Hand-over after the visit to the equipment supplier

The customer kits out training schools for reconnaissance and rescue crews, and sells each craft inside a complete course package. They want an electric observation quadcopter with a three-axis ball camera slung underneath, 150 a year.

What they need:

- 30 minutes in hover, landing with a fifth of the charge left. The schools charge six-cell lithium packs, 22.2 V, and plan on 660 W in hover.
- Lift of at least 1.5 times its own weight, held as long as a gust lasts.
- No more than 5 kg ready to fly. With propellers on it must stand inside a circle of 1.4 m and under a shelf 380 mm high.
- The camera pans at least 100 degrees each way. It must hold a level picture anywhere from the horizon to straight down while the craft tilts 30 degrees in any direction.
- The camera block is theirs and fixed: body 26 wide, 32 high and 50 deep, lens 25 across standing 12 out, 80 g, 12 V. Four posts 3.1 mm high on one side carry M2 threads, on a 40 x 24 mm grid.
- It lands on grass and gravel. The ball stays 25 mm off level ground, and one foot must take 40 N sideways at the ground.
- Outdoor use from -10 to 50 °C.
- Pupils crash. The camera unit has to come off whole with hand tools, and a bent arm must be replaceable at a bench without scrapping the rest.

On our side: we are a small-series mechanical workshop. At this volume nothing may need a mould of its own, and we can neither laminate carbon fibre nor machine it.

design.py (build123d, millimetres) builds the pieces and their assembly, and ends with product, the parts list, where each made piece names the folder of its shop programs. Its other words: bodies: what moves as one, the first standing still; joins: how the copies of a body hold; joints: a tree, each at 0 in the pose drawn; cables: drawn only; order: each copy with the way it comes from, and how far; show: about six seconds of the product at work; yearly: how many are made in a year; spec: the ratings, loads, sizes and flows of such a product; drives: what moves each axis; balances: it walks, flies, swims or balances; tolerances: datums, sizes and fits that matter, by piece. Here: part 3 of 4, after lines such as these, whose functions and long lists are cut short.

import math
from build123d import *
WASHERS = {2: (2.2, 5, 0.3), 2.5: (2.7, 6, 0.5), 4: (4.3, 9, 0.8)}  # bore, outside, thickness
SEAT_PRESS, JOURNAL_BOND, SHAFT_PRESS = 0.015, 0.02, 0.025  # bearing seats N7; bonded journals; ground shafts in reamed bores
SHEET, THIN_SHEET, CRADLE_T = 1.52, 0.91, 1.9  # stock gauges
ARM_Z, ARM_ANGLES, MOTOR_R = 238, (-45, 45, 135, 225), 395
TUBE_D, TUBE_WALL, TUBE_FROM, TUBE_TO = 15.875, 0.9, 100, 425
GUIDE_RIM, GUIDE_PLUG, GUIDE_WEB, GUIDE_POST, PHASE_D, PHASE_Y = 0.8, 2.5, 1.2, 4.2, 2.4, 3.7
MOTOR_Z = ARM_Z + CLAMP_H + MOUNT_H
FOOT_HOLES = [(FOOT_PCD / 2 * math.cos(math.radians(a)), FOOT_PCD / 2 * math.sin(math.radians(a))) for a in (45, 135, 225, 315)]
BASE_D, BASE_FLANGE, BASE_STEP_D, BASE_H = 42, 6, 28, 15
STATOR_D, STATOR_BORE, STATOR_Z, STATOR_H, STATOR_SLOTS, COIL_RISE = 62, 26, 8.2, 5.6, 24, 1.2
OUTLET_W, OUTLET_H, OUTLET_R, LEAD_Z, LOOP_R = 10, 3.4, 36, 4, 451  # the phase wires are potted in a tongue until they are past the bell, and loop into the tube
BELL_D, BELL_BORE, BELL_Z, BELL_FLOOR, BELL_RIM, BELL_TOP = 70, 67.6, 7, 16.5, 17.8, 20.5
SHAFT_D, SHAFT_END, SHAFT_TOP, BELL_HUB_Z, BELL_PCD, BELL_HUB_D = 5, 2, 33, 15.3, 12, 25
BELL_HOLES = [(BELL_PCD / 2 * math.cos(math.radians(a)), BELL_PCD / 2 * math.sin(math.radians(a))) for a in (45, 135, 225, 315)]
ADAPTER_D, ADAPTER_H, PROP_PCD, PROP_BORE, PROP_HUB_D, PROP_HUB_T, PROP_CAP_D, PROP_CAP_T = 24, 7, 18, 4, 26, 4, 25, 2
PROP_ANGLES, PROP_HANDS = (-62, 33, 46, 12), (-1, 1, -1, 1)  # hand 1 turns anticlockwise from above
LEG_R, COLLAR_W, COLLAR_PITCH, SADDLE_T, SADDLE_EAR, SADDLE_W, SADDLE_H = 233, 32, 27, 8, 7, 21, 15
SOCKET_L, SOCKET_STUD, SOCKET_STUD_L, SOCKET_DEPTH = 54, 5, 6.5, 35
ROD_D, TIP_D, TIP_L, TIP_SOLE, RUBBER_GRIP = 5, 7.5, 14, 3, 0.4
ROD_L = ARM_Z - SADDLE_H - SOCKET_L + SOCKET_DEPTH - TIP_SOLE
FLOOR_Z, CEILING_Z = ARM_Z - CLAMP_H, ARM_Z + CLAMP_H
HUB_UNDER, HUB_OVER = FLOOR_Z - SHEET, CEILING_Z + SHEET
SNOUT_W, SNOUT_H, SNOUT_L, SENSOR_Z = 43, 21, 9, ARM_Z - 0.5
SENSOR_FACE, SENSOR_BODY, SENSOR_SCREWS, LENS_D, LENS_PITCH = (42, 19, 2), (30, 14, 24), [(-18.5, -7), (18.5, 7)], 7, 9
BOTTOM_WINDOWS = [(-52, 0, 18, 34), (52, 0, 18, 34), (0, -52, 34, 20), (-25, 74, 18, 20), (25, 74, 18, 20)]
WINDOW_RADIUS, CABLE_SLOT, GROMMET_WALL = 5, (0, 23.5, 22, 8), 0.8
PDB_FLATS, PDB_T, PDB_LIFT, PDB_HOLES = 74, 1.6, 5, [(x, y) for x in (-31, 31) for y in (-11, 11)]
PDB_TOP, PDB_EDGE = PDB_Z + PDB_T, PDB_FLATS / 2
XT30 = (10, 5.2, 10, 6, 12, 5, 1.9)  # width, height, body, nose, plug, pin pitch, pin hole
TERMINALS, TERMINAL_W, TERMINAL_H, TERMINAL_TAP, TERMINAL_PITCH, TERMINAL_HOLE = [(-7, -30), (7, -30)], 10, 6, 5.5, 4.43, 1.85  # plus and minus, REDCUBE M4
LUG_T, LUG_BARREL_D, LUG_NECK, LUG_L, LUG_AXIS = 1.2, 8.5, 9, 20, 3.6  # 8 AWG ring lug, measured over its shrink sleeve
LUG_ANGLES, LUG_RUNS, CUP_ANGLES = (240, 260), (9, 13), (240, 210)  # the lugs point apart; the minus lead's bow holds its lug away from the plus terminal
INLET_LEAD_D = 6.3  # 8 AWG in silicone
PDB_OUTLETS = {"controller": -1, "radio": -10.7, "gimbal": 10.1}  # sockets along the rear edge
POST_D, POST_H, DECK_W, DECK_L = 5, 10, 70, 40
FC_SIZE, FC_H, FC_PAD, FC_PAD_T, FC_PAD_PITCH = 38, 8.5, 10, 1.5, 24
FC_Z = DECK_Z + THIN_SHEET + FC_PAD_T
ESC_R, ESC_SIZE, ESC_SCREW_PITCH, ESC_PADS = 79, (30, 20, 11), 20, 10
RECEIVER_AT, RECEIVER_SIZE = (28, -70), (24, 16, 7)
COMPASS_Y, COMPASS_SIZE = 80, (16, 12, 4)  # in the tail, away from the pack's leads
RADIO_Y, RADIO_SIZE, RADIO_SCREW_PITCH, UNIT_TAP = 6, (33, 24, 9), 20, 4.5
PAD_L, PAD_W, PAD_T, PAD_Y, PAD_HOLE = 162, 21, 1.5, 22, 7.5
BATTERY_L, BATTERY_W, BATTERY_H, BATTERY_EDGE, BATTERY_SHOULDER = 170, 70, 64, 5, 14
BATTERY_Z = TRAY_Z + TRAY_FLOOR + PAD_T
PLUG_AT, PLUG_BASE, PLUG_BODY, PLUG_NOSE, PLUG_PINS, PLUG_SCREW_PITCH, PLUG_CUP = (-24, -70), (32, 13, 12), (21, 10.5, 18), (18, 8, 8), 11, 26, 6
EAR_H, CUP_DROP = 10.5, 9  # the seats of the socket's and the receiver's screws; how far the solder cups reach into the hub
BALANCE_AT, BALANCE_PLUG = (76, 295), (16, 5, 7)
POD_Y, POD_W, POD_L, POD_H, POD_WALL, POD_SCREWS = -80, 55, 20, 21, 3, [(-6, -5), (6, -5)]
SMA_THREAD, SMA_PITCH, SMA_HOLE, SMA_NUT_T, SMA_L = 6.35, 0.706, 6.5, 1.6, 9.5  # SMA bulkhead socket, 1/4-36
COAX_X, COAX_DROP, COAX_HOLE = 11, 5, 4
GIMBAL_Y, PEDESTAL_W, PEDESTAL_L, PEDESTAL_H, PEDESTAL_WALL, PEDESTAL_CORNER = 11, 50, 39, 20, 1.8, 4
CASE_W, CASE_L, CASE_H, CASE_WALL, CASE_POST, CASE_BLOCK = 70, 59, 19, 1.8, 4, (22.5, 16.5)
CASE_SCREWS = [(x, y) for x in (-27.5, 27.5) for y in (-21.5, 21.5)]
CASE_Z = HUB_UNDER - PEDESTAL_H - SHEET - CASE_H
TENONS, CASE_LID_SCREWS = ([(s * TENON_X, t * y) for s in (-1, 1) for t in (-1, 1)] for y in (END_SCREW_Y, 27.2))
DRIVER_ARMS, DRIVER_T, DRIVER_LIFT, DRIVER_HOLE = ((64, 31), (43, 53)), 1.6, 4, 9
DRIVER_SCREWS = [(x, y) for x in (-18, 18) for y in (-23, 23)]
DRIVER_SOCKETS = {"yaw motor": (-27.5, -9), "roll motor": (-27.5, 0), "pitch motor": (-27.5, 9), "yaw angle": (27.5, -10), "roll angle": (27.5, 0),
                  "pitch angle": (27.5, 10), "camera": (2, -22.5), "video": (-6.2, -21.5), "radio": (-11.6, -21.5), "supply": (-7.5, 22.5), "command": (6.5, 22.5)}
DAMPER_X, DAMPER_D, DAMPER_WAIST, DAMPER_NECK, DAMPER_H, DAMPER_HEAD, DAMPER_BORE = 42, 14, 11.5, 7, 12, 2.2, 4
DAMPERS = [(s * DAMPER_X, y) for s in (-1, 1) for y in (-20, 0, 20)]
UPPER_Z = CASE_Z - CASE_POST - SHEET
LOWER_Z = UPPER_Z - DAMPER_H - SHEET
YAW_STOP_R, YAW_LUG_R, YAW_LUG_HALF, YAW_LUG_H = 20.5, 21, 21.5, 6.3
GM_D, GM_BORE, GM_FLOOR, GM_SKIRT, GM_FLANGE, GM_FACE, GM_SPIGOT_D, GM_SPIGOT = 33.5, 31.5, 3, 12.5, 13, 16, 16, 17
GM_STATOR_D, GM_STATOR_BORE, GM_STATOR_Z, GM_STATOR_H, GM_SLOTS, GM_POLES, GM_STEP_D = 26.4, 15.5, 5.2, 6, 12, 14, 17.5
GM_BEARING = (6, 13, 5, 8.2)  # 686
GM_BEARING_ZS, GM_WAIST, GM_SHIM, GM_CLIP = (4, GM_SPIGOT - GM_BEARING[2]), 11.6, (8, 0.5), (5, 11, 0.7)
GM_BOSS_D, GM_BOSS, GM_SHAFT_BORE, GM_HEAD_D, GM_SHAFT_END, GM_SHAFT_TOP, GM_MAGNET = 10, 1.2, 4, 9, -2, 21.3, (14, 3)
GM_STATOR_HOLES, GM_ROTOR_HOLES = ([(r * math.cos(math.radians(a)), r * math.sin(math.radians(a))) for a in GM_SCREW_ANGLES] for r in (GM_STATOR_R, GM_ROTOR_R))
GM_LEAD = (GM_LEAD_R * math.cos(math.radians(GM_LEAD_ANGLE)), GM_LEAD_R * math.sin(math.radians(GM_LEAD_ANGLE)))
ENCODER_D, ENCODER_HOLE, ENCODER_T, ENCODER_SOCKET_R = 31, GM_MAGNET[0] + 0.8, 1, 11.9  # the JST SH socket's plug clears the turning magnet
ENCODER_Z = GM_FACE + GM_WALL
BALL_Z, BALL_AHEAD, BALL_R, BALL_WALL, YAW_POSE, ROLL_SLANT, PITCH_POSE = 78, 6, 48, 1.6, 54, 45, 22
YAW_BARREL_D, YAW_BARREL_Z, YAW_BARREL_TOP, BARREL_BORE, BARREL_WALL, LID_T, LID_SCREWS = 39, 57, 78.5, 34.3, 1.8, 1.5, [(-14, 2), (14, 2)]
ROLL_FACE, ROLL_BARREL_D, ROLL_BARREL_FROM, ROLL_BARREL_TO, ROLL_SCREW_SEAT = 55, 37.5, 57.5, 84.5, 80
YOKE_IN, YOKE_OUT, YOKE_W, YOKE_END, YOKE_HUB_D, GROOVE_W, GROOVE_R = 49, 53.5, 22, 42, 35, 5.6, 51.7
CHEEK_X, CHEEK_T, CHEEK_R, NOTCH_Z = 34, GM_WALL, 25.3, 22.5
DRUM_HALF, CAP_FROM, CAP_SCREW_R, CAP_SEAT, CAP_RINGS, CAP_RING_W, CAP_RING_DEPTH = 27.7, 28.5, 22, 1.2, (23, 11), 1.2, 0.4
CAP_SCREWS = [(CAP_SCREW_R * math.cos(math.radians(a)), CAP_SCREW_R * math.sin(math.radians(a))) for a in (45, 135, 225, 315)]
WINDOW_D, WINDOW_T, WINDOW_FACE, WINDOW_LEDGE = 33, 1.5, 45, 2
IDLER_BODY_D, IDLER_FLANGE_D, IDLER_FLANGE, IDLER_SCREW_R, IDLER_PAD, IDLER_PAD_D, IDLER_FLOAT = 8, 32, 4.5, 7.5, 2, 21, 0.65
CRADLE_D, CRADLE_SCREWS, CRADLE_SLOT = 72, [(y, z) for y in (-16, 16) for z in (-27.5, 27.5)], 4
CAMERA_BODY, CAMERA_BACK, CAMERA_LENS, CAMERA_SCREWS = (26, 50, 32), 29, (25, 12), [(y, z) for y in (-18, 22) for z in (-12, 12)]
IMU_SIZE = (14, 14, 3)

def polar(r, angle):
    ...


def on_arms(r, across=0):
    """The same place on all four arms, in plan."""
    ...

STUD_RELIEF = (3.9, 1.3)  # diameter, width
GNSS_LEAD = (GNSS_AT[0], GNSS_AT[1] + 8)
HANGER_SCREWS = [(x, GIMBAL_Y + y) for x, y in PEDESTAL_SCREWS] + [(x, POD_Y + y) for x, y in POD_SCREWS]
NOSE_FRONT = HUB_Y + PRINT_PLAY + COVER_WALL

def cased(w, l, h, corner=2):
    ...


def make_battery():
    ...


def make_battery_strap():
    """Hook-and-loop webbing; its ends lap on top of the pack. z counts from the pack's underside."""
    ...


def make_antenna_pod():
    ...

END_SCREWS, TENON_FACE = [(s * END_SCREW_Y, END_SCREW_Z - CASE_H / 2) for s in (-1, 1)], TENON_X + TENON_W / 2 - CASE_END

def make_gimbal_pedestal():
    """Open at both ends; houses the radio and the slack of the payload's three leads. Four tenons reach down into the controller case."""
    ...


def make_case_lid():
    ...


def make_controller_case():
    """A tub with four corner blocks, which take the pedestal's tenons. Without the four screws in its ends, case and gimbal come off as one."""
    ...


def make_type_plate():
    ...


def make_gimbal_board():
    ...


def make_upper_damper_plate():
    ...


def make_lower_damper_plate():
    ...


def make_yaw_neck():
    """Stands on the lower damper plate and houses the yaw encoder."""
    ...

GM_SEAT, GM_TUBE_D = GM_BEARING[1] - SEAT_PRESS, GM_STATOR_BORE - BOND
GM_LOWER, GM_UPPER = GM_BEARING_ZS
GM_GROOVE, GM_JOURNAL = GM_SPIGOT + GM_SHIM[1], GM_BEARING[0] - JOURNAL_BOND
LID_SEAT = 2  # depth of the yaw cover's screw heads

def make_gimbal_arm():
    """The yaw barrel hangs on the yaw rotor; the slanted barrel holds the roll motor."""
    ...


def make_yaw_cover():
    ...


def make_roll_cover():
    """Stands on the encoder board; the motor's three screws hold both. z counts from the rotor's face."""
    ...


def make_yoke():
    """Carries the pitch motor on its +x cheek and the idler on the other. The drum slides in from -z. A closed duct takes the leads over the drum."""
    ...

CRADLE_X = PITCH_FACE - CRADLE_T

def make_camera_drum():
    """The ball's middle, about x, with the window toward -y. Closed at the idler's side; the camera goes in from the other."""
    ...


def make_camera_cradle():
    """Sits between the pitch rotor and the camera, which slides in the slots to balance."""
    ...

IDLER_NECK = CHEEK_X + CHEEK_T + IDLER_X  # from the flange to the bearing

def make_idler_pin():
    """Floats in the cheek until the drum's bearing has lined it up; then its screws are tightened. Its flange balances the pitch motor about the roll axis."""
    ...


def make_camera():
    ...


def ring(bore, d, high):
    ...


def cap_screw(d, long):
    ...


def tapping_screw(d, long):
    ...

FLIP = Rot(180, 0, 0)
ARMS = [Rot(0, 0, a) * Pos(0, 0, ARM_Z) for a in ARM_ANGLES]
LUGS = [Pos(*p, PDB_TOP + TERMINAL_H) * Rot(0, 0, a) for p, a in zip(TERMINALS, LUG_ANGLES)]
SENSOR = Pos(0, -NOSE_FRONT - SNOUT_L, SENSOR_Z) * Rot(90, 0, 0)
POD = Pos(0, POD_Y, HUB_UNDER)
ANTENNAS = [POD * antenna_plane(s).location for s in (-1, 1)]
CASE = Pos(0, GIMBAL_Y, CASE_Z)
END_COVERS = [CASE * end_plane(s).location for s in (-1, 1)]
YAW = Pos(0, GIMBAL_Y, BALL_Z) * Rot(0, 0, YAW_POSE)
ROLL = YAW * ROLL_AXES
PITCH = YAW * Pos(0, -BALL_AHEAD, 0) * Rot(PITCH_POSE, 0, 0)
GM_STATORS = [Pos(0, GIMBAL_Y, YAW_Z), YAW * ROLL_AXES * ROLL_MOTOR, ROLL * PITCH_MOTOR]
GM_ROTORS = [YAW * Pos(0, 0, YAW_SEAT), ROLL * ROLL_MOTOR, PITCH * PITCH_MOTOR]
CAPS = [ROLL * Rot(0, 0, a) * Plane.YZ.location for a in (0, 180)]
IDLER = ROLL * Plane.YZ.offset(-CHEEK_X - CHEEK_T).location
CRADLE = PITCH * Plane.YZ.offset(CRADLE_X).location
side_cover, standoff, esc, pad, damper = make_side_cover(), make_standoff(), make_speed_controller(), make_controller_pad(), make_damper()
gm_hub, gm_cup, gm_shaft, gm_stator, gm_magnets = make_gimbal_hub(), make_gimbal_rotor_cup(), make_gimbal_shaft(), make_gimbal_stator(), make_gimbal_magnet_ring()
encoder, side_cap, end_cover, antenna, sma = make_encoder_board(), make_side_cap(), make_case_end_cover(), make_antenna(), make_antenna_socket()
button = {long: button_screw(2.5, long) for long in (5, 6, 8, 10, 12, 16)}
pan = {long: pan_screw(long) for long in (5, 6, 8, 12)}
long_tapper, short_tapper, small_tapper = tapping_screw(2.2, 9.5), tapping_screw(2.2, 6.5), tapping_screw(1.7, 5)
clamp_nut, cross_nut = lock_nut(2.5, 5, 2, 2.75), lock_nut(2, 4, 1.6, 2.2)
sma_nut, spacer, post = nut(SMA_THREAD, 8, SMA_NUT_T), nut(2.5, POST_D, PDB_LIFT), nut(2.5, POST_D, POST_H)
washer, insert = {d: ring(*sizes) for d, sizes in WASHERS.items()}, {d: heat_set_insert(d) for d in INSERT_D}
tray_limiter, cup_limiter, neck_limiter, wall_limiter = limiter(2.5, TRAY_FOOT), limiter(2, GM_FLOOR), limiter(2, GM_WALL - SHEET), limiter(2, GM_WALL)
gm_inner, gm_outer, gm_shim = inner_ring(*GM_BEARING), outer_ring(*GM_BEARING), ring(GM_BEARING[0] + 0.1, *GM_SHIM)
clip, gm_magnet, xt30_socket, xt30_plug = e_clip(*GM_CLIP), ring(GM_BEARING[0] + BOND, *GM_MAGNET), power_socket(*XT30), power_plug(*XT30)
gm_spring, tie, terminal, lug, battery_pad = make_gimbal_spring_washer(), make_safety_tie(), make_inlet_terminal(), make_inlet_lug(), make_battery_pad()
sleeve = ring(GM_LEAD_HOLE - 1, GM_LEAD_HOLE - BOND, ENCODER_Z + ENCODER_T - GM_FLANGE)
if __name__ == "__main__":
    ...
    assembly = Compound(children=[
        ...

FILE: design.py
        *[Rot(0, 0, a) * Pos(0, PAD_Y, BATTERY_Z - PAD_T) * battery_pad for a in (0, 180)],  # Battery pad
        Pos(0, 0, BATTERY_Z) * make_battery(),  # Battery-1
        Pos(0, 0, BATTERY_Z) * make_battery_strap(),  # Battery strap-1
        Pos(BALANCE_AT[0], -(BATTERY_W + BALANCE_PLUG[1]) / 2, BALANCE_AT[1]) * Rot(0, -30, 0) * cased(*BALANCE_PLUG, 1),  # Balance plug-1
        POD * make_antenna_pod(),  # Antenna pod-1
        *[a * sma for a in ANTENNAS],  # Antenna socket
        *[a * sma_nut for a in ANTENNAS],  # Antenna nut
        *[a * Pos(0, 0, SMA_NUT_T) * antenna for a in ANTENNAS],  # Antenna
        *[Pos(*p, FLOOR_Z) * long_tapper for p in HANGER_SCREWS],  # Hanger screw
        CASE * Pos(0, 0, CASE_H + SHEET) * make_gimbal_pedestal(),  # Gimbal pedestal-1
        CASE * Pos(0, 0, CASE_H) * make_case_lid(),  # Case lid-1
        CASE * make_controller_case(),  # Controller case-1
        *[CASE * Pos(*p, CASE_H + SHEET) * small_tapper for p in CASE_LID_SCREWS],  # Case lid screw
        *[CASE * Pos(*p, -CASE_POST) * FLIP * insert[2.5] for p in CASE_SCREWS],  # Case insert
        *[CASE * Pos(*p, -CASE_POST - SHEET) * FLIP * button[6] for p in CASE_SCREWS],  # Damper plate screw
        *[e * end_cover for e in END_COVERS],  # Case end cover
        *[e * Pos(*p, TENON_FACE) * insert[2] for e in END_COVERS for p in END_SCREWS],  # Pedestal insert
        *[e * Pos(*p, THIN_SHEET) * pan[8] for e in END_COVERS for p in END_SCREWS],  # Payload screw
        CASE * Pos(0, -CASE_L / 2, CASE_H / 2) * Rot(90, 0, 0) * make_type_plate(),  # Type plate-1
        CASE * Pos(0, 0, DRIVER_LIFT) * make_gimbal_board(),  # Gimbal board-1
        *[CASE * Pos(*p, DRIVER_LIFT + DRIVER_T) * small_tapper for p in DRIVER_SCREWS],  # Gimbal board screw
        Pos(0, GIMBAL_Y, UPPER_Z) * make_upper_damper_plate(),  # Upper damper plate-1
        Pos(0, GIMBAL_Y, LOWER_Z) * make_lower_damper_plate(),  # Lower damper plate-1
        *[Pos(x, GIMBAL_Y + y, LOWER_Z + SHEET) * damper for x, y in DAMPERS],  # Damper
        *[Pos(0, GIMBAL_Y, LOWER_Z + SHEET) * Rot(0, 0, a) * Pos(DAMPER_X, 0, 0) * tie for a in (180, 0)],  # Safety tie
        Pos(0, GIMBAL_Y - YAW_STOP_R, LOWER_Z) * FLIP * cap_screw(2.5, 5),  # Yaw stop screw-1
        Pos(0, GIMBAL_Y - YAW_STOP_R, LOWER_Z + SHEET) * clamp_nut,  # Yaw stop nut-1
        Pos(0, GIMBAL_Y, LOWER_Z + SHEET) * make_yaw_neck(),  # Yaw neck-1
        *[s * gm_hub for s in GM_STATORS],  # Gimbal hub
        *[s * gm_stator for s in GM_STATORS],  # Gimbal stator
        *[s * Pos(0, 0, z) * gm_outer for s in GM_STATORS for z in GM_BEARING_ZS],  # Gimbal bearing outer ring
        *[r * Pos(0, 0, z) * gm_inner for r in GM_ROTORS for z in GM_BEARING_ZS],  # Gimbal bearing inner ring
        *[r * gm_cup for r in GM_ROTORS],  # Gimbal rotor cup
        *[r * gm_magnets for r in GM_ROTORS],  # Gimbal magnet ring
        *[r * gm_shaft for r in GM_ROTORS],  # Gimbal shaft
        *[r * Pos(0, 0, GM_FLOOR) * gm_spring for r in GM_ROTORS],  # Gimbal spring washer
        *[r * Pos(0, 0, GM_SPIGOT) * gm_shim for r in GM_ROTORS],  # Gimbal shim
        *[r * Pos(0, 0, GM_GROOVE) * clip for r in GM_ROTORS],  # Gimbal clip
        *[r * Pos(0, 0, GM_SHAFT_TOP - GM_MAGNET[1]) * gm_magnet for r in GM_ROTORS],  # Encoder magnet
        *[s * Pos(0, 0, ENCODER_Z) * encoder for s in GM_STATORS],  # Encoder board
        *[s * Pos(*GM_LEAD, GM_FLANGE) * sleeve for s in GM_STATORS],  # Lead sleeve
        *[s * Pos(*p, ENCODER_Z + ENCODER_T) * pan[8] for s in GM_STATORS[::2] for p in GM_STATOR_HOLES],  # Stator screw
        *[GM_STATORS[1] * Pos(*p, ROLL_SCREW_SEAT - ROLL_FACE) * pan[12] for p in GM_STATOR_HOLES],  # Roll cover screw
        *[r * Pos(*p, -GM_FLOOR - WASHERS[2][2]) * FLIP * pan[6] for r in GM_ROTORS[:2] for p in GM_ROTOR_HOLES],  # Cup screw
        *[r * Pos(*p, -GM_FLOOR) * FLIP * washer[2] for r in GM_ROTORS[:2] for p in GM_ROTOR_HOLES],  # Cup washer
        *[r * Pos(*p, -GM_FLOOR) * cup_limiter for r in GM_ROTORS[:2] for p in GM_ROTOR_HOLES],  # Cup sleeve
        *[GM_STATORS[0] * Pos(*p, GM_FACE + SHEET) * neck_limiter for p in GM_STATOR_HOLES],  # Neck sleeve
        *[s * Pos(*p, GM_FACE) * wall_limiter for s in GM_STATORS[1:] for p in GM_STATOR_HOLES],  # Stator sleeve
        *[GM_STATORS[1] * Pos(*p, ENCODER_Z + ENCODER_T) * wall_limiter for p in GM_STATOR_HOLES],  # Stator sleeve
        YAW * make_gimbal_arm(),  # Gimbal arm-1
        YAW * Pos(0, 0, YAW_BARREL_Z) * make_yaw_cover(),  # Yaw cover-1
        *[YAW * Pos(*p, YAW_BARREL_Z + LID_SEAT) * FLIP * short_tapper for p in LID_SCREWS],  # Yaw cover screw
        GM_STATORS[1] * make_roll_cover(),  # Roll cover-1
        ROLL * make_yoke(),  # Yoke-1
        *[c * side_cap for c in CAPS],  # Side cap
        *[c * Pos(*p, CHEEK_X + CHEEK_T + CAP_SEAT) * small_tapper for c in CAPS for p in CAP_SCREWS],  # Side cap screw
        IDLER * make_idler_pin(),  # Idler pin-1
        *[IDLER * Pos(s * IDLER_SCREW_R, 0, -IDLER_FLANGE) * FLIP * washer[2.5] for s in (-1, 1)],  # Idler washer
        *[IDLER * Pos(s * IDLER_SCREW_R, 0, -IDLER_FLANGE - WASHERS[2.5][2]) * FLIP * tapping_screw(2.2, 13) for s in (-1, 1)],  # Idler screw
        IDLER * Pos(0, 0, IDLER_NECK) * gm_outer,  # Gimbal bearing outer ring-7
        IDLER * Pos(0, 0, IDLER_NECK) * gm_inner,  # Gimbal bearing inner ring-7
        PITCH * make_camera_drum(),  # Camera drum-1
        PITCH * Plane.XZ.offset(WINDOW_FACE - WINDOW_T).location * ring(0, WINDOW_D, WINDOW_T),  # Window-1
        CRADLE * make_camera_cradle(),  # Camera cradle-1
        *[CRADLE * Pos(*p, 0) * FLIP * pan[5] for p in GM_ROTOR_HOLES],  # Camera screw
        *[CRADLE * Pos(*p, CRADLE_T) * pan[5] for p in CAMERA_SCREWS],  # Camera screw
        *[CRADLE * Pos(*p, CRADLE_T) * short_tapper for p in CRADLE_SCREWS],  # Cradle screw
        PITCH * make_camera(),  # Camera-1
        PITCH * Pos(0, 4, CAMERA_BODY[2] / 2) * cased(*IMU_SIZE, 1),  # Inertial sensor-1
    ])


# ================================================================ cables
WIRE = {"black": "#23252b", "grey": "#59606c", "red": "#d9452f", "white": "#e4e4e4", "orange": "#e8934f", "blue": "#3b3f8f", "purple": "#7a4a86"}


def cable(d, colour, *corners, cores=1):
    """A cable through corners (body, place), each rounded to a little over three diameters."""
    bodies, points = zip(*[(body, Vector(place)) for body, place in corners])
    ways = [(b - a).normalized() for a, b in zip(points, points[1:])]
    through = [(bodies[0], points[0], ways[0])]
    for body, corner, u, v in zip(bodies[1:], points[1:], ways, ways[1:]):
        half, radius = math.radians(u.get_angle(v)) / 2, 3.3 * d
        lead = radius * math.tan(half)
        if lead < 0.2:
            through.append((body, corner, (u + v).normalized()))
            continue
        if (corner - u * lead - through[-1][1]).length > 0.2:
            through.append((body, corner - u * lead, u))
        through.append((body, corner + v * lead, v))
    if (points[-1] - through[-1][1]).length < 0.2:
        through.pop()
    through.append((bodies[-1], points[-1], ways[-1]))
    return {"d": d, "cores": cores, "finish": WIRE[colour] + " plastic", "through": [[body, [round(c, 2) for c in p], [round(c, 3) for c in way]] for body, p, way in through]}


def on(body, place, *points):
    """Corners on a body, given in the axes of a place."""
    return [(body, (place * Pos(*p)).position) for p in points]


def fixed(*points):
    return on("frame", Pos(), *points)


def phase_wires(arm):
    """From the speed controller's pads through both wire guides, and round the loop, one inside another, to the motor's outlet."""
    pads, top, lead = ESC_R + (ESC_SIZE[0] - ESC_PADS) / 2, FLOOR_Z + ESC_SIZE[2] + PHASE_D / 2 - ARM_Z, MOTOR_Z + LEAD_Z - ARM_Z
    return [cable(PHASE_D, "black", *on("frame", arm, (pads - 4, 1.5 * y, top), (pads - 0.5, 1.5 * y, top), (TUBE_FROM - 4, ty, tz), (TUBE_TO + 5, ty, tz), (LOOP_R + out - 8, y, -1 - out),
                                        (LOOP_R + out, y, 9), (LOOP_R + out, y, lead - 5 + out / 2), (LOOP_R + out - 6, y, lead + out / 2), (MOTOR_R + OUTLET_R + 3, y, lead), (MOTOR_R + OUTLET_R, y, lead)))
            for y, ty, tz, out in ((-2.7, -PHASE_Y, 0, 0), (0, PHASE_Y, 1.3, -2), (2.7, PHASE_Y, -1.3, 1.5))]

def esc_leads(arm):
    """The short supply leads spread from the plug to the controller's corners; the controller slides with its plug while its screws are out."""
    z, esc, back = PDB_TOP + XT30[1] / 2 - ARM_Z, ESC_R - ESC_SIZE[0] / 2, PDB_EDGE + XT30[4]
    supply = [cable(3, colour, *on("frame", arm, (back, y, z), (back + 3.5, y, z), (esc - 3.5, 2.6 * y, z - 2), (esc, 2.6 * y, z - 2))) for colour, y in (("red", -XT30[5] / 2), ("black", XT30[5] / 2))]
    top = FC_Z + FC_H / 2 - ARM_Z
    return supply + [cable(1.5, "white", *on("frame", arm, (FC_SIZE / math.sqrt(2) - 3, 3, top), (46, 3, top), (esc - 5, 0, -5.5), (esc, 0, -5.5)), cores=2)]


def battery_leads():
    x, y = PLUG_AT
    top, face, cups = HUB_OVER + PLUG_BASE[2] + PLUG_BODY[2] + 6, -BATTERY_W / 2, CEILING_Z - CUP_DROP + 1.5
    plus, minus = x - PLUG_PINS / 2, x + PLUG_PINS / 2
    leads = [cable(4.5, "red", *fixed((plus, y, top), (plus + 1, y, 303), (-3, -58, 313), (44, -47, 299), (64, -45, 304), (77, face, 313))),
             cable(4, "grey", *fixed((minus, y, top), (minus + 1, y, 299), (1, -57, 307), (42, -42, 293), (72, -41, 273), (80, face, 269)))]
    for colour, lug, run, cup, angle in zip(("red", "black"), LUGS, LUG_RUNS, (plus, minus), CUP_ANGLES):  # from the lugs to the socket's solder cups
        into = Pos(cup, y, cups) * Rot(0, 0, angle)
        leads.append(cable(INLET_LEAD_D, colour, *on("frame", lug, (LUG_L, 0, LUG_AXIS), (LUG_L + run, 0, LUG_AXIS)), *on("frame", into, (-PLUG_CUP / 2, 0, 0))))
    for k, (colour, out, low) in enumerate((("orange", 58, 284), ("red", 62, 286), ("blue", 66, 285), ("white", 69, 277), ("purple", 72, 283), ("white", 92, 277), ("grey", 90, 279))):
        start, end, ahead = 64 + 2 * k, BALANCE_AT[0] - 4.5 + 1.4 * k, face - 9 - k
        leads.append(cable(1.2, colour, *fixed((start, face, 315), (start, ahead + 3, 326 - 5 * (k > 4)), (out, ahead, 321), (out, ahead, low + 15), ((out + end) / 2, ahead, low - 2),
                                               (end + 3, face - 2.5, low + 4), (end, face - 2.5, BALANCE_AT[1] + (end - BALANCE_AT[0]) * math.tan(math.radians(30))))))
    return leads


def hub_leads():
    edge, top, low, rear, floor = FC_SIZE / 2, FC_Z + FC_H / 2, PDB_TOP + 2, PDB_EDGE, FLOOR_Z + 2
    slot, sockets = CABLE_SLOT[1] - 0.5, CASE_Z + DRIVER_LIFT + DRIVER_T + 4.3
    radio, radio_back, receiver_back, receiver = HUB_UNDER - COAX_DROP, RADIO_Y + RADIO_SIZE[1] / 2, RECEIVER_AT[1] + RECEIVER_SIZE[1] / 2, FLOOR_Z + 4
    upper, lower, fold = HUB_UNDER - RADIO_SIZE[2] - 3, CASE_Z + CASE_H - 1.5, GIMBAL_Y - PEDESTAL_L / 2 + 5
    controller, video = PDB_OUTLETS["controller"], DRIVER_SOCKETS["radio"]

    def to_payload(name, x, aside=0):
        """Down the slot and through a fold of slack, which lets the case hang 50 lower while it is plugged in."""
        end = DRIVER_SOCKETS[name][0] + aside, GIMBAL_Y + DRIVER_SOCKETS[name][1]
        return (x, slot, floor), (x, slot, upper), (x, fold, upper), (x, fold, lower), (*end, lower), (*end, sockets)

    def to_video(step=7.5):
        """From the radio's back through two folds of slack, so that this lead too lets the case hang 50 lower."""
        x, end = video[0], GIMBAL_Y + video[1]
        runs = (radio_back, slot + 2), (slot + 2, fold), (fold, radio_back), (radio_back, end)
        return *[(x, y, radio - k * step) for k, run in enumerate(runs) for y in run], (x, end, sockets - 2)

    leads = [
        cable(2, "red", *fixed((controller, rear, low), (controller, rear + 9, low), (controller, rear + 9, top), (controller, edge, top)), cores=6),
        cable(1.5, "grey", *fixed((17, -edge, top), (17, -36, top), (30, -55, receiver), (30, receiver_back, receiver)), cores=4),
        cable(1.5, "grey", *fixed((-14, edge, top), (-14, 52, top), (-4, 65, floor), (-4, COMPASS_Y - COMPASS_SIZE[1] / 2, floor)), cores=4),
        cable(1.5, "grey", *fixed((-1, -edge, top), (-1, -66, top), (-3, -72, SENSOR_Z + 3), (-3, SENSOR_BODY[2] - NOSE_FRONT - SNOUT_L, SENSOR_Z + 3)), cores=4),
        cable(1.5, "grey", *fixed((GNSS_LEAD[0], -edge, top - 2), (*GNSS_LEAD, top - 2), (*GNSS_LEAD, HUB_OVER)), cores=4),
        cable(1.2, "red", *fixed((PDB_OUTLETS["radio"], rear, low), (PDB_OUTLETS["radio"], rear + 6, low), (-2, rear + 6, floor), (-2, slot, floor), (-2, slot, radio), (-2, radio_back, radio)), cores=2),
        cable(1.2, "grey", *fixed((6, edge, top), (6, rear + 14, top), (2, rear + 14, floor), (2, slot, floor), (2, slot, radio), (2, radio_back, radio)), cores=3),
        *[cable(1.3, colour, *fixed((x, rear, low), (x, rear + 11 + side, low), (side - 6.5, rear + 11 + side, floor), *to_payload("supply", side - 6.5, 1.5 * side)), cores=3)
          for colour, side in (("red", -1), ("black", 1)) for x in [PDB_OUTLETS["gimbal"] - 1.5 * side]],
        cable(1.2, "grey", *fixed((12, edge, top), (12, rear + 17, top), (6, rear + 17, floor), *to_payload("command", 6)), cores=4),
        cable(1.13, "black", *fixed(*to_video())),
    ]
    window = BOTTOM_WINDOWS[2][1]
    feeds = [(-COAX_X, RADIO_Y - RADIO_SIZE[1] / 2, radio)], [(22, receiver_back, receiver), (22, window, receiver), (COAX_X, window, receiver), (COAX_X, window, radio)]
    for feed, side, mast in zip(feeds, (-1, 1), ANTENNAS):  # the video radio feeds one antenna, the control receiver the other
        leads.append(cable(1.2, "black", *fixed(*feed, (side * COAX_X, POD_Y + POD_L / 2 - 2, radio)), *on("frame", mast, (0, 0, -POD_WALL - 8.5), (0, 0, -POD_WALL - 3))))
    return leads


def gimbal_leads():
    """Six thin bundles go down the yaw shaft, four of them on through the roll shaft, and two through the pitch shaft; their contacts go into the plugs after threading.
    They have no jackets: six AWG 32 cores in 0.4 FEP for an encoder and seven for the camera, three AWG 28 cores in 0.6 FEP for a motor, and 1.13 coaxial cable for the video."""
    signal, motor, coax, lane_r, board, crest, above = 1.2, 1.3, 1.13, 1.3, DRIVER_LIFT + DRIVER_T + 4.3, CASE_H - 3.5, ENCODER_Z + ENCODER_T
    lanes = {"roll motor": (195, -7.4), "video": (135, -6.2), "camera": (255, -5), "pitch motor": (75, 5), "pitch angle": (315, 6.2), "roll angle": (15, 7.4)}
    grooves = {"video": -0.65, "camera": 0.65, "pitch motor": 1.95, "pitch angle": -1.95}
    level, winding = ROLL_SCREW_SEAT + 0.3, GM_STATOR_Z + GM_STATOR_H + COIL_RISE
    plug = (0, 2.5 - ENCODER_SOCKET_R, above + 1.6)

    def from_board(name, to):
        return on("frame", CASE, (*DRIVER_SOCKETS[name], board - 2 * (name == "video")), (*DRIVER_SOCKETS[name], crest), (*to, crest))

    def to_roll(name):
        angle, x = lanes[name]
        lane, (dx, dy) = polar(lane_r, angle + YAW_POSE), polar(lane_r, angle)
        return (from_board(name, lane) + on("frame", GM_STATORS[0], (*lane, GM_SHAFT_TOP + 4)) + on("yaw", YAW, (dx, dy, 62.8 + dy), (dx, 8, 62.8 + dy), (x, 17, 63), (x, 27, 66.8))
                + on("yaw", ROLL, (x, -17, level)))

    def to_pitch(name):
        x, y = lanes[name][1] / 6.5, grooves[name]
        band = [(bx, y, bz) for bx, bz in (polar(GROOVE_R - 0.85, a) for a in (78, 72, 66, 60, 54))]
        return (to_roll(name) + on("yaw", ROLL, (lanes[name][1], -10, level), (x, y / 2, level)) + on("roll", ROLL, (x, y / 2, YOKE_IN + 1.3), *band, (36, y, 30.5), (39.2, y, 21)))

    leads = [
        cable(motor, "black", *from_board("yaw motor", (3, 1.5)), *on("frame", GM_STATORS[0], (3, 1.5, above + 10), (*GM_LEAD, above + 4), (*GM_LEAD, winding)), cores=3),
        cable(signal, "grey", *from_board("yaw angle", (3, -1.5)), *on("frame", GM_STATORS[0], (3, -1.5, above + 10), (5, 2, above + 5), (3.5, -3, above + 1.6), plug), cores=6),
        cable(motor, "black", *to_roll("roll motor"), *on("yaw", GM_STATORS[1], (*GM_LEAD, level - ROLL_FACE), (*GM_LEAD, winding)), cores=3),
        cable(signal, "grey", *to_roll("roll angle"), *on("yaw", GM_STATORS[1], (-6, 0, above + 2), (0, -4.5, above + 1.6), plug), cores=6),
        cable(motor, "black", *to_pitch("pitch motor"), *on("roll", GM_STATORS[2], (6, 14.5, above + 3), (*GM_LEAD, above + 3.6), (*GM_LEAD, winding)), cores=3),
        cable(signal, "grey", *to_pitch("pitch angle"), *on("roll", GM_STATORS[2], (-4, 14.5, above + 2.6), (-4, 0, above + 2), (0, -4.5, above + 1.7), plug), cores=6),
    ]
    beside, behind = CAMERA_BODY[0] / 2 + 1, CAMERA_BACK + 5
    for name, d, cores in (("video", coax, 1), ("camera", signal, 7)):  # out of the shaft, along the camera's side and into the sockets in its back
        y = grooves[name]
        leads.append(cable(d, "black", *to_pitch(name), *on("roll", GM_STATORS[2], (y, 15, above + 2.6), (y, 0, above + 4.2)),
                           *on("camera", PITCH, (beside, 0, y), (beside, behind, 3 * y), (4, behind, 3 * y), (4, CAMERA_BACK, 3 * y)), cores=cores))
    high = CAMERA_BODY[2] / 2 + IMU_SIZE[2] / 2
    leads.append(cable(signal, "grey", *on("camera", PITCH, (0, 4 + IMU_SIZE[1] / 2, high), (0, behind, high), (0, behind, 6), (0, CAMERA_BACK, 6)), cores=4))  # a branch of the camera's lead
    return leads


# ================================================================ product
def each(name, first, last=None):
    return [f"{name}-{k}" for k in range(first, (last or first) + 1)]


def nth(name, k, count=1, after=0):
    """The copies that belong to arm or joint k, which counts from 0."""
    return each(name, after + k * count + 1, after + (k + 1) * count)


def put(copies, place=None, way=(0, 0, 1), travel=40):
    """A step of assembly; the copies come from that way, in the axes of the place."""
    step = {"put": [copies] if isinstance(copies, str) else copies}
    if place is not None:
        step |= {"from": list((Location(place.position).inverse() * place * Pos(*way)).position), "travel": travel}
    return step


def bearing(name, k):
    return [f"{name} outer ring-{k}", f"{name} inner ring-{k}"]


CRAFT, DOWN = Pos(), (0, 0, -1)
MOTOR_PARTS = ("Motor base", "Motor stator", "Motor bell", "Motor magnet ring")


def arm_steps(k):
    n = k + 1
    bolts = nth("Long clamp bolt", k // 3, 4) if k in (0, 3) else nth("Clamp bolt", k - 1, 4, 16)
    return [
        {"group": f"arm {n}", "steps": [
            put(f"Arm tube-{n}"), put(f"Wire guide-{2 * n - 1}", ARMS[k], (-1, 0, 0), 65), put(f"Wire guide-{2 * n}", ARMS[k], (1, 0, 0), 65),
            put(nth("Clamp half", k, 4), CRAFT), put(nth("Root clamp", k, 2), CRAFT, DOWN), put([f"Pilot bolt-{n}", f"Root cross bolt-{n}"], CRAFT, travel=50),
            put(f"Motor mount-{n}", CRAFT), put(nth("Clamp cap", k, 2), CRAFT, DOWN),
            put(bolts + nth("Cross bolt", k, 2), CRAFT, travel=50), put(nth("Cross nut", k, 2, 4), CRAFT, DOWN), put(nth("Clamp nut", k, 4, 16), CRAFT, DOWN),
            put([f"{name}-{n}" for name in MOTOR_PARTS], CRAFT), put(nth("Motor screw", k, 4), CRAFT, DOWN), put(f"Propeller adapter-{n}", CRAFT), put(nth("Adapter screw", k, 4), CRAFT),
            put(f"Leg strap-{n}", CRAFT), put(f"Locating screw-{n}", CRAFT), put(f"Leg saddle-{n}", CRAFT, DOWN), put(nth("Leg screw", k, 2), CRAFT)]},
        {"group": f"leg {n}", "steps": [put(f"Leg socket-{n}"), put(f"Leg rod-{n}", CRAFT, DOWN), put(f"Foot-{n}", CRAFT, DOWN)]},
    ]


def gimbal_motor_steps(k):
    n, s, r = k + 1, GM_STATORS[k], GM_ROTORS[k]
    return [
        {"group": f"cup {n}", "steps": [put(f"Gimbal rotor cup-{n}"), put(f"Gimbal shaft-{n}", s, DOWN), put(f"Gimbal magnet ring-{n}", s), put(f"Gimbal spring washer-{n}", s)]},
        {"group": f"gimbal motor {n}", "steps": [
            put(f"Gimbal hub-{n}"), put(bearing("Gimbal bearing", 2 * k + 1), s, DOWN), put(bearing("Gimbal bearing", 2 * k + 2), s), put(f"Gimbal stator-{n}", s, DOWN),
            put(f"@cup {n}", s, DOWN), put(f"Gimbal shim-{n}", s), put(f"Gimbal clip-{n}", r, (-1, 0, 0)), put(f"Encoder magnet-{n}", s)]},
    ]


YAW_STATOR, ROLL_STATOR, PITCH_STATOR = GM_STATORS
GIMBAL_STEPS = [
    {"group": "camera", "steps": [
        put("Camera cradle-1"), put("@gimbal motor 3", CRADLE), put(each("Camera screw", 1, 3), CRADLE, DOWN), put("Camera-1", CRADLE, DOWN),
        put(each("Camera screw", 4, 7), CRADLE), put("Inertial sensor-1", PITCH)]},
    {"group": "drum", "steps": [
        put("Camera drum-1"), put("Window-1", PITCH, (0, -1, 0)), put(bearing("Gimbal bearing", 7), CRADLE, DOWN), put("@camera", CRADLE, travel=70), put(each("Cradle screw", 1, 4), CRADLE)]},
    {"group": "ball", "steps": [
        put("Yoke-1"), put(each("Cup sleeve", 4, 6), ROLL), put(each("Stator sleeve", 4, 6), PITCH_STATOR), put("@gimbal motor 2", ROLL), put(each("Cup washer", 4, 6), ROLL, DOWN),
        put(each("Cup screw", 4, 6), ROLL, DOWN), put("@drum", ROLL, DOWN, 110), put("Encoder board-3", PITCH_STATOR), put(each("Stator screw", 4, 6), PITCH_STATOR), put("Lead sleeve-3", PITCH_STATOR),
        put("Idler pin-1", IDLER, DOWN), put(each("Idler washer", 1, 2), IDLER, DOWN), put(each("Idler screw", 1, 2), IDLER, DOWN),
        put("Side cap-1", CAPS[0]), put(each("Side cap screw", 1, 4), CAPS[0]), put("Side cap-2", CAPS[1]), put(each("Side cap screw", 5, 8), CAPS[1])]},
    {"group": "case", "steps": [
        put("Controller case-1"), put(each("Case insert", 1, 4), CRAFT, DOWN), put("Gimbal board-1", CRAFT), put(each("Gimbal board screw", 1, 4), CRAFT),
        put("Case end cover-1", END_COVERS[0]), put("Case end cover-2", END_COVERS[1]), put("Type plate-1", CRAFT, (0, -1, 0)),
        put("Upper damper plate-1", CRAFT, DOWN), put(each("Damper plate screw", 1, 4), CRAFT, DOWN)]},
    {"group": "neck", "steps": [put("Yaw neck-1"), put(each("Neck sleeve", 1, 3), CRAFT)]},
    {"group": "gimbal arm", "steps": [put("Gimbal arm-1"), put(each("Cup sleeve", 1, 3), CRAFT), put(each("Stator sleeve", 1, 3), ROLL)]},
    {"group": "roll cover", "steps": [put("Roll cover-1"), put(each("Stator sleeve", 7, 9), ROLL, DOWN)]},
    # The gimbal's leads are plugged into its board from above while the case is open; then the lid goes on.
    {"group": "payload", "steps": [
        put("Lower damper plate-1"), put("Yaw stop screw-1", CRAFT, DOWN), put("Yaw stop nut-1", CRAFT), put("@gimbal motor 1", CRAFT, DOWN), put("@neck", CRAFT),
        put("Encoder board-1", CRAFT), put(each("Stator screw", 1, 3), CRAFT), put("Lead sleeve-1", CRAFT), put("@gimbal arm", CRAFT, DOWN), put(each("Cup washer", 1, 3), CRAFT, DOWN),
        put(each("Cup screw", 1, 3), CRAFT, DOWN), put("Yaw cover-1", CRAFT, DOWN), put(each("Yaw cover screw", 1, 2), CRAFT, DOWN),
        put("@ball", ROLL, DOWN, 60), put("Encoder board-2", ROLL), put("Lead sleeve-2", ROLL), put("@roll cover", ROLL),
        put(each("Roll cover screw", 1, 3), ROLL), put(each("Damper", 1, 6), CRAFT), put("@case", CRAFT), put(each("Safety tie", 1, 2)) | {"in_place": "threaded"},
        put("Case lid-1", CRAFT), put(each("Case lid screw", 1, 4), CRAFT)]},
    {"group": "pedestal", "steps": [put("Gimbal pedestal-1"), *[put(nth("Pedestal insert", k, 2), end) for k, end in enumerate(END_COVERS)]]},
]
HUB_STEPS = [
    {"group": "pod", "steps": [put("Antenna pod-1"), *[step for k, a in enumerate(ANTENNAS, 1) for step in (put(f"Antenna socket-{k}", a, DOWN, 25), put(f"Antenna nut-{k}", a))]]},
    {"group": "nose", "steps": [put("Nose housing-1"), put("Nose sensor-1", SENSOR), put(each("Sensor screw", 1, 2), SENSOR)]},
    {"group": "top", "steps": [
        put("Top plate-1"), put(["Satellite receiver-1", "Battery socket-1", "Hatch gasket-1"], CRAFT), put(each("Receiver screw", 1, 2) + each("Socket screw", 1, 2), CRAFT),
        put(each("Top plate nut", 1, 4), CRAFT, DOWN)]},
    {"group": "power", "steps": [put("Distribution board-1"), put(each("Motor supply socket", 1, 4) + each("Inlet terminal", 1, 2), CRAFT)]},
    {"group": "tray", "steps": [put("Battery tray-1"), put(each("Tray sleeve", 1, 4) + each("Battery pad", 1, 2), CRAFT)]},
    put("Bottom plate-1"), put("Slot grommet-1", CRAFT), put(each("Board screw", 1, 4), CRAFT, DOWN), put(each("Board spacer", 1, 4), CRAFT),
    put(each("Standoff", 1, 4) + ["Control receiver-1", "Compass-1"], CRAFT), put(each("Standoff screw", 1, 4), CRAFT, DOWN),
    put("Video radio-1", CRAFT, DOWN), put(each("Radio screw", 1, 2), CRAFT), put("@pod", CRAFT, DOWN), put(each("Hanger screw", 5, 6), CRAFT),
    put("@nose", CRAFT), put(["Tail cover-1", "Side cover-1", "Side cover-2"], CRAFT), put(each("Cover screw", 1, 8), CRAFT, DOWN),
    put("@pedestal", CRAFT, DOWN), put(each("Hanger screw", 1, 4), CRAFT), put("@power", CRAFT), put(each("Deck post", 1, 4), CRAFT),
    *[put([f"Speed controller-{k}", f"Motor supply plug-{k}"]) | {"path": [[x, y, 0], [0, 0, 40]]} for k, (x, y) in enumerate(on_arms(XT30[3] + 1), 1)],
    put(each("Speed controller screw", 1, 8), CRAFT, DOWN),
    put("Controller deck-1", CRAFT), put(each("Deck screw", 1, 4), CRAFT), put(each("Controller pad", 1, 4), CRAFT), put("Flight controller-1", CRAFT),
    # Each arm's two root bolts find their holes in the bottom plate, and a nut holds it there; its phase wires are then soldered to its speed controller.
    *[step for n in range(1, 5) for step in (put(f"@arm {n}", CRAFT, travel=60), put(f"Cross nut-{n}", CRAFT, DOWN))], put(each("Clamp bolt", 1, 8), CRAFT, DOWN, 50),
    # The lugs come with the top plate, on the battery socket's leads, and are screwed down through the hatch.
    put(["@top", *each("Inlet lug", 1, 2)], CRAFT), put(each("Clamp nut", 1, 8), CRAFT), put(each("Clamp bolt", 9, 16), CRAFT, travel=50), put(each("Clamp nut", 9, 16), CRAFT, DOWN),
    put(each("Cover screw", 9, 16), CRAFT), put(each("Terminal washer", 1, 2), CRAFT), put(each("Terminal screw", 1, 2), CRAFT),
    put([f"@leg {n}" for n in range(1, 5)], CRAFT, DOWN), put("@payload", CRAFT, DOWN, 25), *[put(nth("Payload screw", k, 2), end) for k, end in enumerate(END_COVERS)],
    put("Antenna-1", ANTENNAS[0]), put("Antenna-2", ANTENNAS[1]),
    put("@tray", CRAFT), put(each("Tray washer", 1, 4), CRAFT), put(each("Tray screw", 1, 4), CRAFT), put("Battery-1", CRAFT), put("Battery strap-1") | {"in_place": "tied"},
    put("Balance plug-1", CRAFT, (0, -1, 0)), put(each("Propeller CW", 1, 2) + each("Propeller CCW", 1, 2), CRAFT),
    put(each("Propeller cap", 1, 4), CRAFT), put(each("Propeller screw", 1, 16), CRAFT), put("Battery plug-1", CRAFT),
]


def rotor_body(k):
    singles = ("Motor bell", "Motor magnet ring", "Propeller adapter", "Propeller cap")
    propeller_copy = f"Propeller {'CCW' if PROP_HANDS[k] > 0 else 'CW'}-{k // 2 + 1}"
    return [f"{name}-{k + 1}" for name in singles] + nth("Adapter screw", k, 4) + nth("Propeller screw", k, 4) + [propeller_copy]


def gimbal_rotor(k):
    singles = ("Gimbal rotor cup", "Gimbal magnet ring", "Gimbal shaft", "Gimbal spring washer", "Gimbal shim", "Gimbal clip", "Encoder magnet")
    return [f"{name}-{k + 1}" for name in singles] + nth("Gimbal bearing inner ring", k, 2)


def cup_fixing(k):
    return [copy for name in ("Cup screw", "Cup washer", "Cup sleeve") for copy in nth(name, k, 3)]


def gimbal_stator(k):
    return [f"{name}-{k + 1}" for name in ("Gimbal hub", "Gimbal stator", "Encoder board", "Lead sleeve")] + nth("Gimbal bearing outer ring", k, 2)


def gimbal_motor_joins(k):
    hub, cup, shaft, stator, magnets = (f"Gimbal {name}-{k + 1}" for name in ("hub", "rotor cup", "shaft", "stator", "magnet ring"))
    return [[stator, hub, "glue"], [magnets, cup, "glue"], [shaft, cup, "press"], *[[outer, hub, "press"] for outer in nth("Gimbal bearing outer ring", k, 2)]]


def thread(d, pitch, start, end, male=False):
    return {"male": male, "d": d, "pitch": pitch, "from": list(start), "to": list(end)}


def made(name, material, finish, **more):
    return {name: {"folder": name.lower().replace(" ", "_"), "material": material, "finish": finish, **more}}


def bought(name, what, finish=None, grams=None, material=None, **more):
    words = {"finish": finish, "grams": grams, "material": material, **more}
    return {name: {"bought": what, **{k: v for k, v in words.items() if v is not None}}}


AL, HARD_AL, STEEL, NYLON = "aluminium 6061-T6", "aluminium 7075-T6", "stainless steel 303", "PA12"
BLACK, BRIGHT, DARK, GREY, PALE, SCREW = "#2c2f37 anodised aluminium", "aluminium", "#2f323a plastic", "#a3a5aa plastic", "#c9c9c6 paint", "blackened steel"
SLATE = "#4a4f5a anodised aluminium"
ROTOR_MOTOR = "brushless outrunner motor 6206, 380 KV, 24 A peak, sensorless, balanced, with sealed bearings"
GIMBAL_KIT = "frameless brushless gimbal motor 2606, 12 slots, 14 poles, 10 ohm, 0.1 N m/A, 12 V 1.2 A peak"
PIECES = [
    made("Arm tube", HARD_AL, "#3a3e48 anodised aluminium"), made("Wire guide", NYLON, DARK), made("Top plate", HARD_AL, BLACK), made("Bottom plate", HARD_AL, BLACK),
    made("Clamp half", AL, BRIGHT), made("Root clamp", AL, BRIGHT), made("Clamp cap", AL, BRIGHT), made("Motor mount", HARD_AL, BLACK), made("Standoff", AL, BLACK),
    made("Propeller adapter", AL, SLATE), made("Propeller cap", AL, BLACK), made("Leg strap", AL, SLATE),
    made("Leg saddle", AL, SLATE, threads=[thread(SOCKET_STUD, 0.8, (0, 0, SADDLE_H), (0, 0, TUBE_D / 2))]),
    made("Leg socket", HARD_AL, BLACK, threads=[thread(SOCKET_STUD, 0.8, (0, 0, STUD_RELIEF[1]), (0, 0, SOCKET_STUD_L), True)]),
    made("Nose housing", NYLON, GREY), made("Tail cover", NYLON, GREY), made("Side cover", NYLON, GREY), made("Antenna pod", NYLON, "#8f9195 plastic"),
    made("Battery tray", NYLON, DARK), made("Battery pad", "rubber EPDM", "black rubber"), made("Hatch gasket", "foam", "black foam"),
    made("Controller pad", "foam", "grey foam"), made("Controller deck", HARD_AL, BLACK),
    made("Distribution board", "FR4", "green plastic"), made("Gimbal board", "FR4", "green plastic"), made("Encoder board", "FR4", "green plastic"),
    made("Gimbal pedestal", NYLON, "#8f9195 plastic"), made("Case lid", HARD_AL, BLACK), made("Controller case", NYLON, DARK),
    made("Case end cover", HARD_AL, BRIGHT), made("Type plate", HARD_AL, BRIGHT), made("Upper damper plate", HARD_AL, BLACK), made("Lower damper plate", HARD_AL, BLACK),
    made("Yaw neck", NYLON, DARK), made("Gimbal hub", AL, BLACK), made("Gimbal rotor cup", AL, BLACK), made("Gimbal shaft", STEEL, "stainless steel"),
    made("Gimbal arm", NYLON, PALE), made("Yaw cover", NYLON, PALE), made("Roll cover", NYLON, PALE), made("Yoke", NYLON, PALE), made("Side cap", NYLON, PALE),
    made("Camera drum", NYLON, PALE), made("Camera cradle", HARD_AL, BLACK), made("Idler pin", STEEL, "stainless steel"),
    bought("Motor base", ROTOR_MOTOR, BLACK, 30, threads=[thread(3, 0.5, (*p, 0), (*p, BASE_FLANGE)) for p in FOOT_HOLES]),
    bought("Motor bell", ROTOR_MOTOR, BLACK, 24, threads=[thread(3, 0.5, (*p, BELL_TOP), (*p, BELL_HUB_Z)) for p in BELL_HOLES]),
    bought("Motor stator", ROTOR_MOTOR, "copper", 68),
    bought("Motor magnet ring", ROTOR_MOTOR, "steel", 24),
    bought("Gimbal stator", GIMBAL_KIT, "copper", 14),
    bought("Gimbal magnet ring", GIMBAL_KIT, "steel", 9),
    bought("Encoder magnet", "encoder ring magnet 14 x 6 x 3, N45, magnetised radially with six poles", "steel", 2.8),  # its field dies away short of the compass
    bought("Propeller CW", "carbon propeller 17 x 5.8 inch, clockwise, with a hub for four M3 screws on an 18 circle", "#34373e plastic", 24, "carbon fibre"),
    bought("Propeller CCW", "carbon propeller 17 x 5.8 inch, anticlockwise, with a hub for four M3 screws on an 18 circle", "#34373e plastic", 24, "carbon fibre"),
    bought("Leg rod", f"pultruded carbon rod {ROD_D} mm, cut to {ROD_L}", "#2c2f37 plastic", 6.2, "carbon fibre"),
    bought("Gimbal bearing outer ring", "BEARING 686"), bought("Gimbal bearing inner ring", "BEARING 686"),
    bought("Gimbal shim", "shim ring 6 x 8 x 0.5, from a set of 0.2 to 0.8", "steel", material="stainless steel 304"),
    *[bought(name, f"aluminium spacer sleeve {size}", BRIGHT, material=AL)
      for name, size in (("Tray sleeve", "4 x 2.7 x 2"), ("Cup sleeve", "3.2 x 2.2 x 3"), ("Neck sleeve", "3.2 x 2.2 x 2.5"), ("Stator sleeve", "3.2 x 2.2 x 4"))],
    bought("Case insert", "INSERT M2.5x4"), bought("Pedestal insert", "INSERT M2x4"),
    bought("Cup washer", "ISO7089 M2"), bought("Tray washer", "ISO7089 M2.5"), bought("Idler washer", "ISO7089 M2.5"), bought("Terminal washer", "ISO7089 M4"),
    bought("Gimbal spring washer", "curved spring washer 6.1 x 8.5 x 0.2, free height 1.3", "steel", material="stainless spring steel 301", flexible=True),
    bought("Gimbal clip", "DIN6799 5", "brass", material="phosphor bronze"),  # steel would short the encoder's magnet
    bought("Safety tie", "cable tie 2.5 x 100", "black plastic", material="PA6", flexible=True),
    bought("Slot grommet", "oval rubber grommet for a 22 x 8 slot", "black rubber", material="rubber EPDM"),
    bought("Lead sleeve", "insulating sleeve 3 x 2 x 8", "black plastic", material="PA6"),
    bought("Foot", "rubber end cap for 5 mm rod", "black rubber", material="rubber EPDM"),
    bought("Damper", "gimbal damper, rubber bellows 14 x 12, 100 g each", "#2a2c33 rubber", material="silicone"),
    bought("Battery", "lithium-ion battery pack 6S of semi-solid pouch cells, 22.2 V 20 Ah, with protection board, 80 A fuse and thermistor", "#333c4a plastic", 2000),
    bought("Battery strap", "hook-and-loop strap 20 x 600", "#1d1f24 fabric", 12, "fabric", flexible=True),
    bought("Battery socket", "XT90 panel socket 90 A", "#4b4a40 plastic", 9),
    bought("Battery plug", "XT90-S anti-spark plug 90 A", DARK, 8), bought("Balance plug", "JST XH balance plug, 7 pins", "#c9b8a8 plastic", 1),
    bought("Inlet terminal", "REDCUBE board terminal M4, 85 A", "steel", 4, threads=[thread(4, 0.7, (0, 0, TERMINAL_H), (0, 0, TERMINAL_H - TERMINAL_TAP))]),
    bought("Inlet lug", "brazed-seam ring lug M4 for 8 AWG, tinned copper, 70 A, with shrink sleeve", "black plastic", 3.5),
    bought("Motor supply socket", "XT30PW board socket 30 A", "yellow plastic", 1.5), bought("Motor supply plug", "XT30 plug 30 A", "yellow plastic", 1.5),
    bought("Speed controller", "brushless speed controller 6S 40 A with heat sink, settable limits for motor and supply current, and short-circuit cut-off", BLACK, 18,
           threads=[thread(2, 0.4, (s * ESC_SCREW_PITCH / 2, 0, 0), (s * ESC_SCREW_PITCH / 2, 0, UNIT_TAP)) for s in (-1, 1)]),
    bought("Flight controller", "cased flight controller 5 V 0.5 A, with gyroscopes, accelerometers and barometer", DARK, 20),
    bought("Control receiver", "control and telemetry transceiver 2.4 GHz, 5 V 0.1 A, with aerial socket", DARK, 5), bought("Compass", "cased compass module, 5 V 0.01 A", DARK, 2),
    bought("Video radio", "video transmitter 5.8 GHz, 7 to 26 V, 6 W, in an aluminium case, with aerial socket", BRIGHT, 18,
           threads=[thread(2, 0.4, (s * RADIO_SCREW_PITCH / 2, 0, 0), (s * RADIO_SCREW_PITCH / 2, 0, UNIT_TAP)) for s in (-1, 1)]),
    bought("Satellite receiver", "GNSS receiver with patch aerial, 5 V 0.1 A", "#6d7078 plastic", 26),
    bought("Nose sensor", "laser range sensor module, 5 V 0.15 A", "#24262d plastic", 18),
    bought("Antenna", "dipole antenna 2.4 and 5.8 GHz with SMA plug", DARK, 9, threads=[thread(SMA_THREAD, SMA_PITCH, (0, 0, 0), (0, 0, SMA_L - POD_WALL - SMA_NUT_T))]),
    bought("Antenna socket", "SMA bulkhead socket 1/4-36", "brass", 2.5, threads=[thread(SMA_THREAD, SMA_PITCH, (0, 0, -POD_WALL), (0, 0, SMA_L - POD_WALL), True)]),
    bought("Antenna nut", "SMA panel nut 1/4-36", SCREW, 0.3, threads=[thread(SMA_THREAD, SMA_PITCH, (0, 0, 0), (0, 0, SMA_NUT_T))]),
    bought("Camera", "10x zoom camera block, 12 V 0.25 A", "black plastic", 80, threads=[thread(2, 0.4, (CRADLE_X, *p), (CRADLE_X - 4.5, *p)) for p in CAMERA_SCREWS]),
    bought("Inertial sensor", "six-axis inertial sensor module 3.3 V", "blue plastic", 1),
    bought("Window", "coated glass window 33 x 1.5", "#161a20 glass", material="glass"),
    bought("Board spacer", "aluminium standoff M2.5 x 5, tapped through", BRIGHT, material=AL, threads=[thread(2.5, 0.45, (0, 0, 0), (0, 0, PDB_LIFT))]),
    bought("Deck post", "aluminium standoff M2.5 x 10, tapped through", BRIGHT, material=AL, threads=[thread(2.5, 0.45, (0, 0, 0), (0, 0, POST_H))]),
    *[bought(name, size, SCREW) for size, names in {
        "ISO7380 M2.5x5": ("Locating screw",), "ISO7380 M2.5x6": ("Deck screw", "Damper plate screw"), "ISO7380 M2.5x8": ("Standoff screw",), "ISO7380 M2.5x10": ("Leg screw", "Tray screw"),
        "ISO7380 M2.5x12": ("Board screw",), "ISO7380 M2.5x16": ("Socket screw", "Receiver screw"), "ISO7380 M4x6": ("Terminal screw",),
        "ISO4762 M2.5x35": ("Clamp bolt",), "ISO4762 M2.5x40": ("Long clamp bolt",), "ISO4762 M2x30": ("Pilot bolt",), "ISO4762 M2x35": ("Root cross bolt",), "ISO4762 M2x40": ("Cross bolt",),
        "ISO4762 M2.5x5": ("Yaw stop screw",), "ISO4762 M3x12": ("Propeller screw",), "ISO4762 M3x8": ("Motor screw", "Adapter screw"),
        "ISO7045 M2x5": ("Speed controller screw", "Radio screw", "Camera screw"), "ISO7045 M2x6": ("Cup screw",), "ISO7045 M2x8": ("Stator screw", "Payload screw"), "ISO7045 M2x12": ("Roll cover screw",),
        "ISO10511 M2.5": ("Clamp nut", "Yaw stop nut", "Top plate nut"), "ISO10511 M2": ("Cross nut",), "TAPPING 2.2x13": ("Idler screw",), "TAPPING 2.2x9.5": ("Cover screw", "Hanger screw"),
        "TAPPING 2.2x6.5": ("Sensor screw", "Yaw cover screw", "Cradle screw"), "TAPPING 1.7x5": ("Case lid screw", "Gimbal board screw", "Side cap screw"),
    }.items() for name in names],
]


def axis(place, way=(0, 0, 1)):
    return {"at": list(place.position), "axis": list((place * Pos(*way)).position - place.position)}


def fit(d, z, size):
    return {"at": [d / 2, 0, z], "size": size}


def level(r, z):
    """A face of the stack that sets the bearings' preload."""
    return {"at": [r, 0, z], "place": 0.03}


TOLERANCES = {
    "Gimbal hub": [*[fit(GM_SEAT, z + GM_BEARING[2] / 2, "JS7") for z in GM_BEARING_ZS], fit(GM_TUBE_D, GM_STATOR_Z + GM_STATOR_H / 2, "js7"),
                   *[level((GM_SEAT + GM_WAIST) / 4, z) for z in (GM_LOWER + GM_BEARING[2], GM_UPPER)]],
    "Gimbal rotor cup": [fit(GM_BEARING[0], GM_FLOOR / 2, "H7"), fit(GM_BORE, GM_STATOR_Z + GM_STATOR_H / 2, "H7"), *[level(GM_BEARING[3] / 2, z) for z in (-GM_BOSS, GM_FLOOR)]],
    "Gimbal shaft": [fit(GM_BEARING[0] + SHAFT_PRESS, GM_FLOOR / 2, "js6"), fit(GM_JOURNAL, GM_FLANGE, "js6"),
                     level(GM_BEARING[3] / 2, -GM_BOSS), level((GM_CLIP[0] + GM_JOURNAL) / 4, GM_GROOVE + GM_CLIP[2] + 0.05)],
    "Idler pin": [fit(GM_JOURNAL, IDLER_NECK + GM_BEARING[2] / 2, "js7")], "Propeller adapter": [fit(PROP_BORE, ADAPTER_H / 4, "H7")],
}
SPIN = {f"rotor {n}": 1 for n in range(1, 5)}


def flying(turns, seconds, **gimbal):
    return {"move": {name: 360 * turns for name in SPIN} | gimbal, "seconds": seconds, "steady": True}


product = {
    "name": "Observation quadcopter with gimbal camera",
    "yearly": 150,
    "pieces": {name: words for piece in PIECES for name, words in piece.items()},
    "bodies": {
        "frame": ["Bottom plate-1"],
        **{f"rotor {k + 1}": rotor_body(k) for k in range(4)},
        "yaw": ["Gimbal arm-1", "Yaw cover-1", "Roll cover-1", *each("Yaw cover screw", 1, 2), *each("Roll cover screw", 1, 3), *cup_fixing(0),
                *each("Stator sleeve", 1, 3), *each("Stator sleeve", 7, 9), *gimbal_rotor(0), *gimbal_stator(1)],
        "roll": ["Yoke-1", "Idler pin-1", "Gimbal bearing inner ring-7", *each("Side cap", 1, 2), *each("Side cap screw", 1, 8), *each("Idler screw", 1, 2),
                 *each("Idler washer", 1, 2), *cup_fixing(1), *each("Stator screw", 4, 6), *each("Stator sleeve", 4, 6), *gimbal_rotor(1), *gimbal_stator(2)],
        "camera": ["Camera drum-1", "Window-1", "Camera cradle-1", "Camera-1", "Inertial sensor-1", "Gimbal bearing outer ring-7", *each("Camera screw", 1, 7),
                   *each("Cradle screw", 1, 4), *gimbal_rotor(2)],
    },
    "joins": [
        *[j for k in range(3) for j in gimbal_motor_joins(k)],
        *[[inner, f"Gimbal shaft-{k + 1}", "glue"] for k in range(3) for inner in nth("Gimbal bearing inner ring", k, 2)],
        *[j for n in (1, 2, 3) for j in ([f"Encoder magnet-{n}", f"Gimbal shaft-{n}", "glue"], [f"Lead sleeve-{n}", f"Gimbal hub-{n}", "glue"])],
        *[[sleeve, wall, "glue"] for name, walls in (("Cup sleeve", ("Gimbal arm-1", "Yoke-1")), ("Neck sleeve", ("Yaw neck-1",)), ("Stator sleeve", ("Gimbal arm-1", "Yoke-1", "Roll cover-1")))
          for k, wall in enumerate(walls) for sleeve in nth(name, k, 3)],
        *[[sleeve, "Battery tray-1", "glue"] for sleeve in each("Tray sleeve", 1, 4)],
        *[[insert, boss, "press"] for name, boss in (("Case insert", "Controller case-1"), ("Pedestal insert", "Gimbal pedestal-1")) for insert in each(name, 1, 4)],
        # Thread lock goes on the legs' studs and on every machine screw that has no lock nut; only the adapters' screws are listed
        *[[screw, f"Motor bell-{k + 1}", "glue"] for k in range(4) for screw in nth("Adapter screw", k, 4)],
        *[j for n in range(1, 5) for j in ([f"Leg rod-{n}", f"Leg socket-{n}", "glue"], [f"Foot-{n}", f"Leg rod-{n}", "press"])],
        *[[socket, "Distribution board-1", "solder"] for socket in each("Motor supply socket", 1, 4) + each("Inlet terminal", 1, 2)],
        # XT plugs hold by their split spring pins, and come off by hand
        *[[f"Motor supply plug-{n}", f"Motor supply socket-{n}", "press"] for n in range(1, 5)], ["Battery plug-1", "Battery socket-1", "press"],
        # Pads, the gasket, small modules and the case's plates sit on double-sided tape
        *[[pad, on_it, "glue"] for pad in each("Controller pad", 1, 4) for on_it in ("Controller deck-1", "Flight controller-1")],
        *[[unit, "Bottom plate-1", "glue"] for unit in ("Control receiver-1", "Compass-1")], ["Hatch gasket-1", "Top plate-1", "glue"],
        *[[plate, "Controller case-1", "glue"] for plate in ["Type plate-1", *each("Case end cover", 1, 2)]],
        *[[pad, "Battery tray-1", "glue"] for pad in each("Battery pad", 1, 2)], ["Inertial sensor-1", "Camera-1", "glue"],
        ["Battery strap-1", "Battery-1", "tie"], ["Battery strap-1", "Battery tray-1", "tie"], ["Safety tie-1", "Damper-2", "tie"], ["Safety tie-2", "Damper-5", "tie"],
        ["Window-1", "Camera drum-1", "glue"], ["Gimbal bearing outer ring-7", "Camera drum-1", "glue"],
    ],
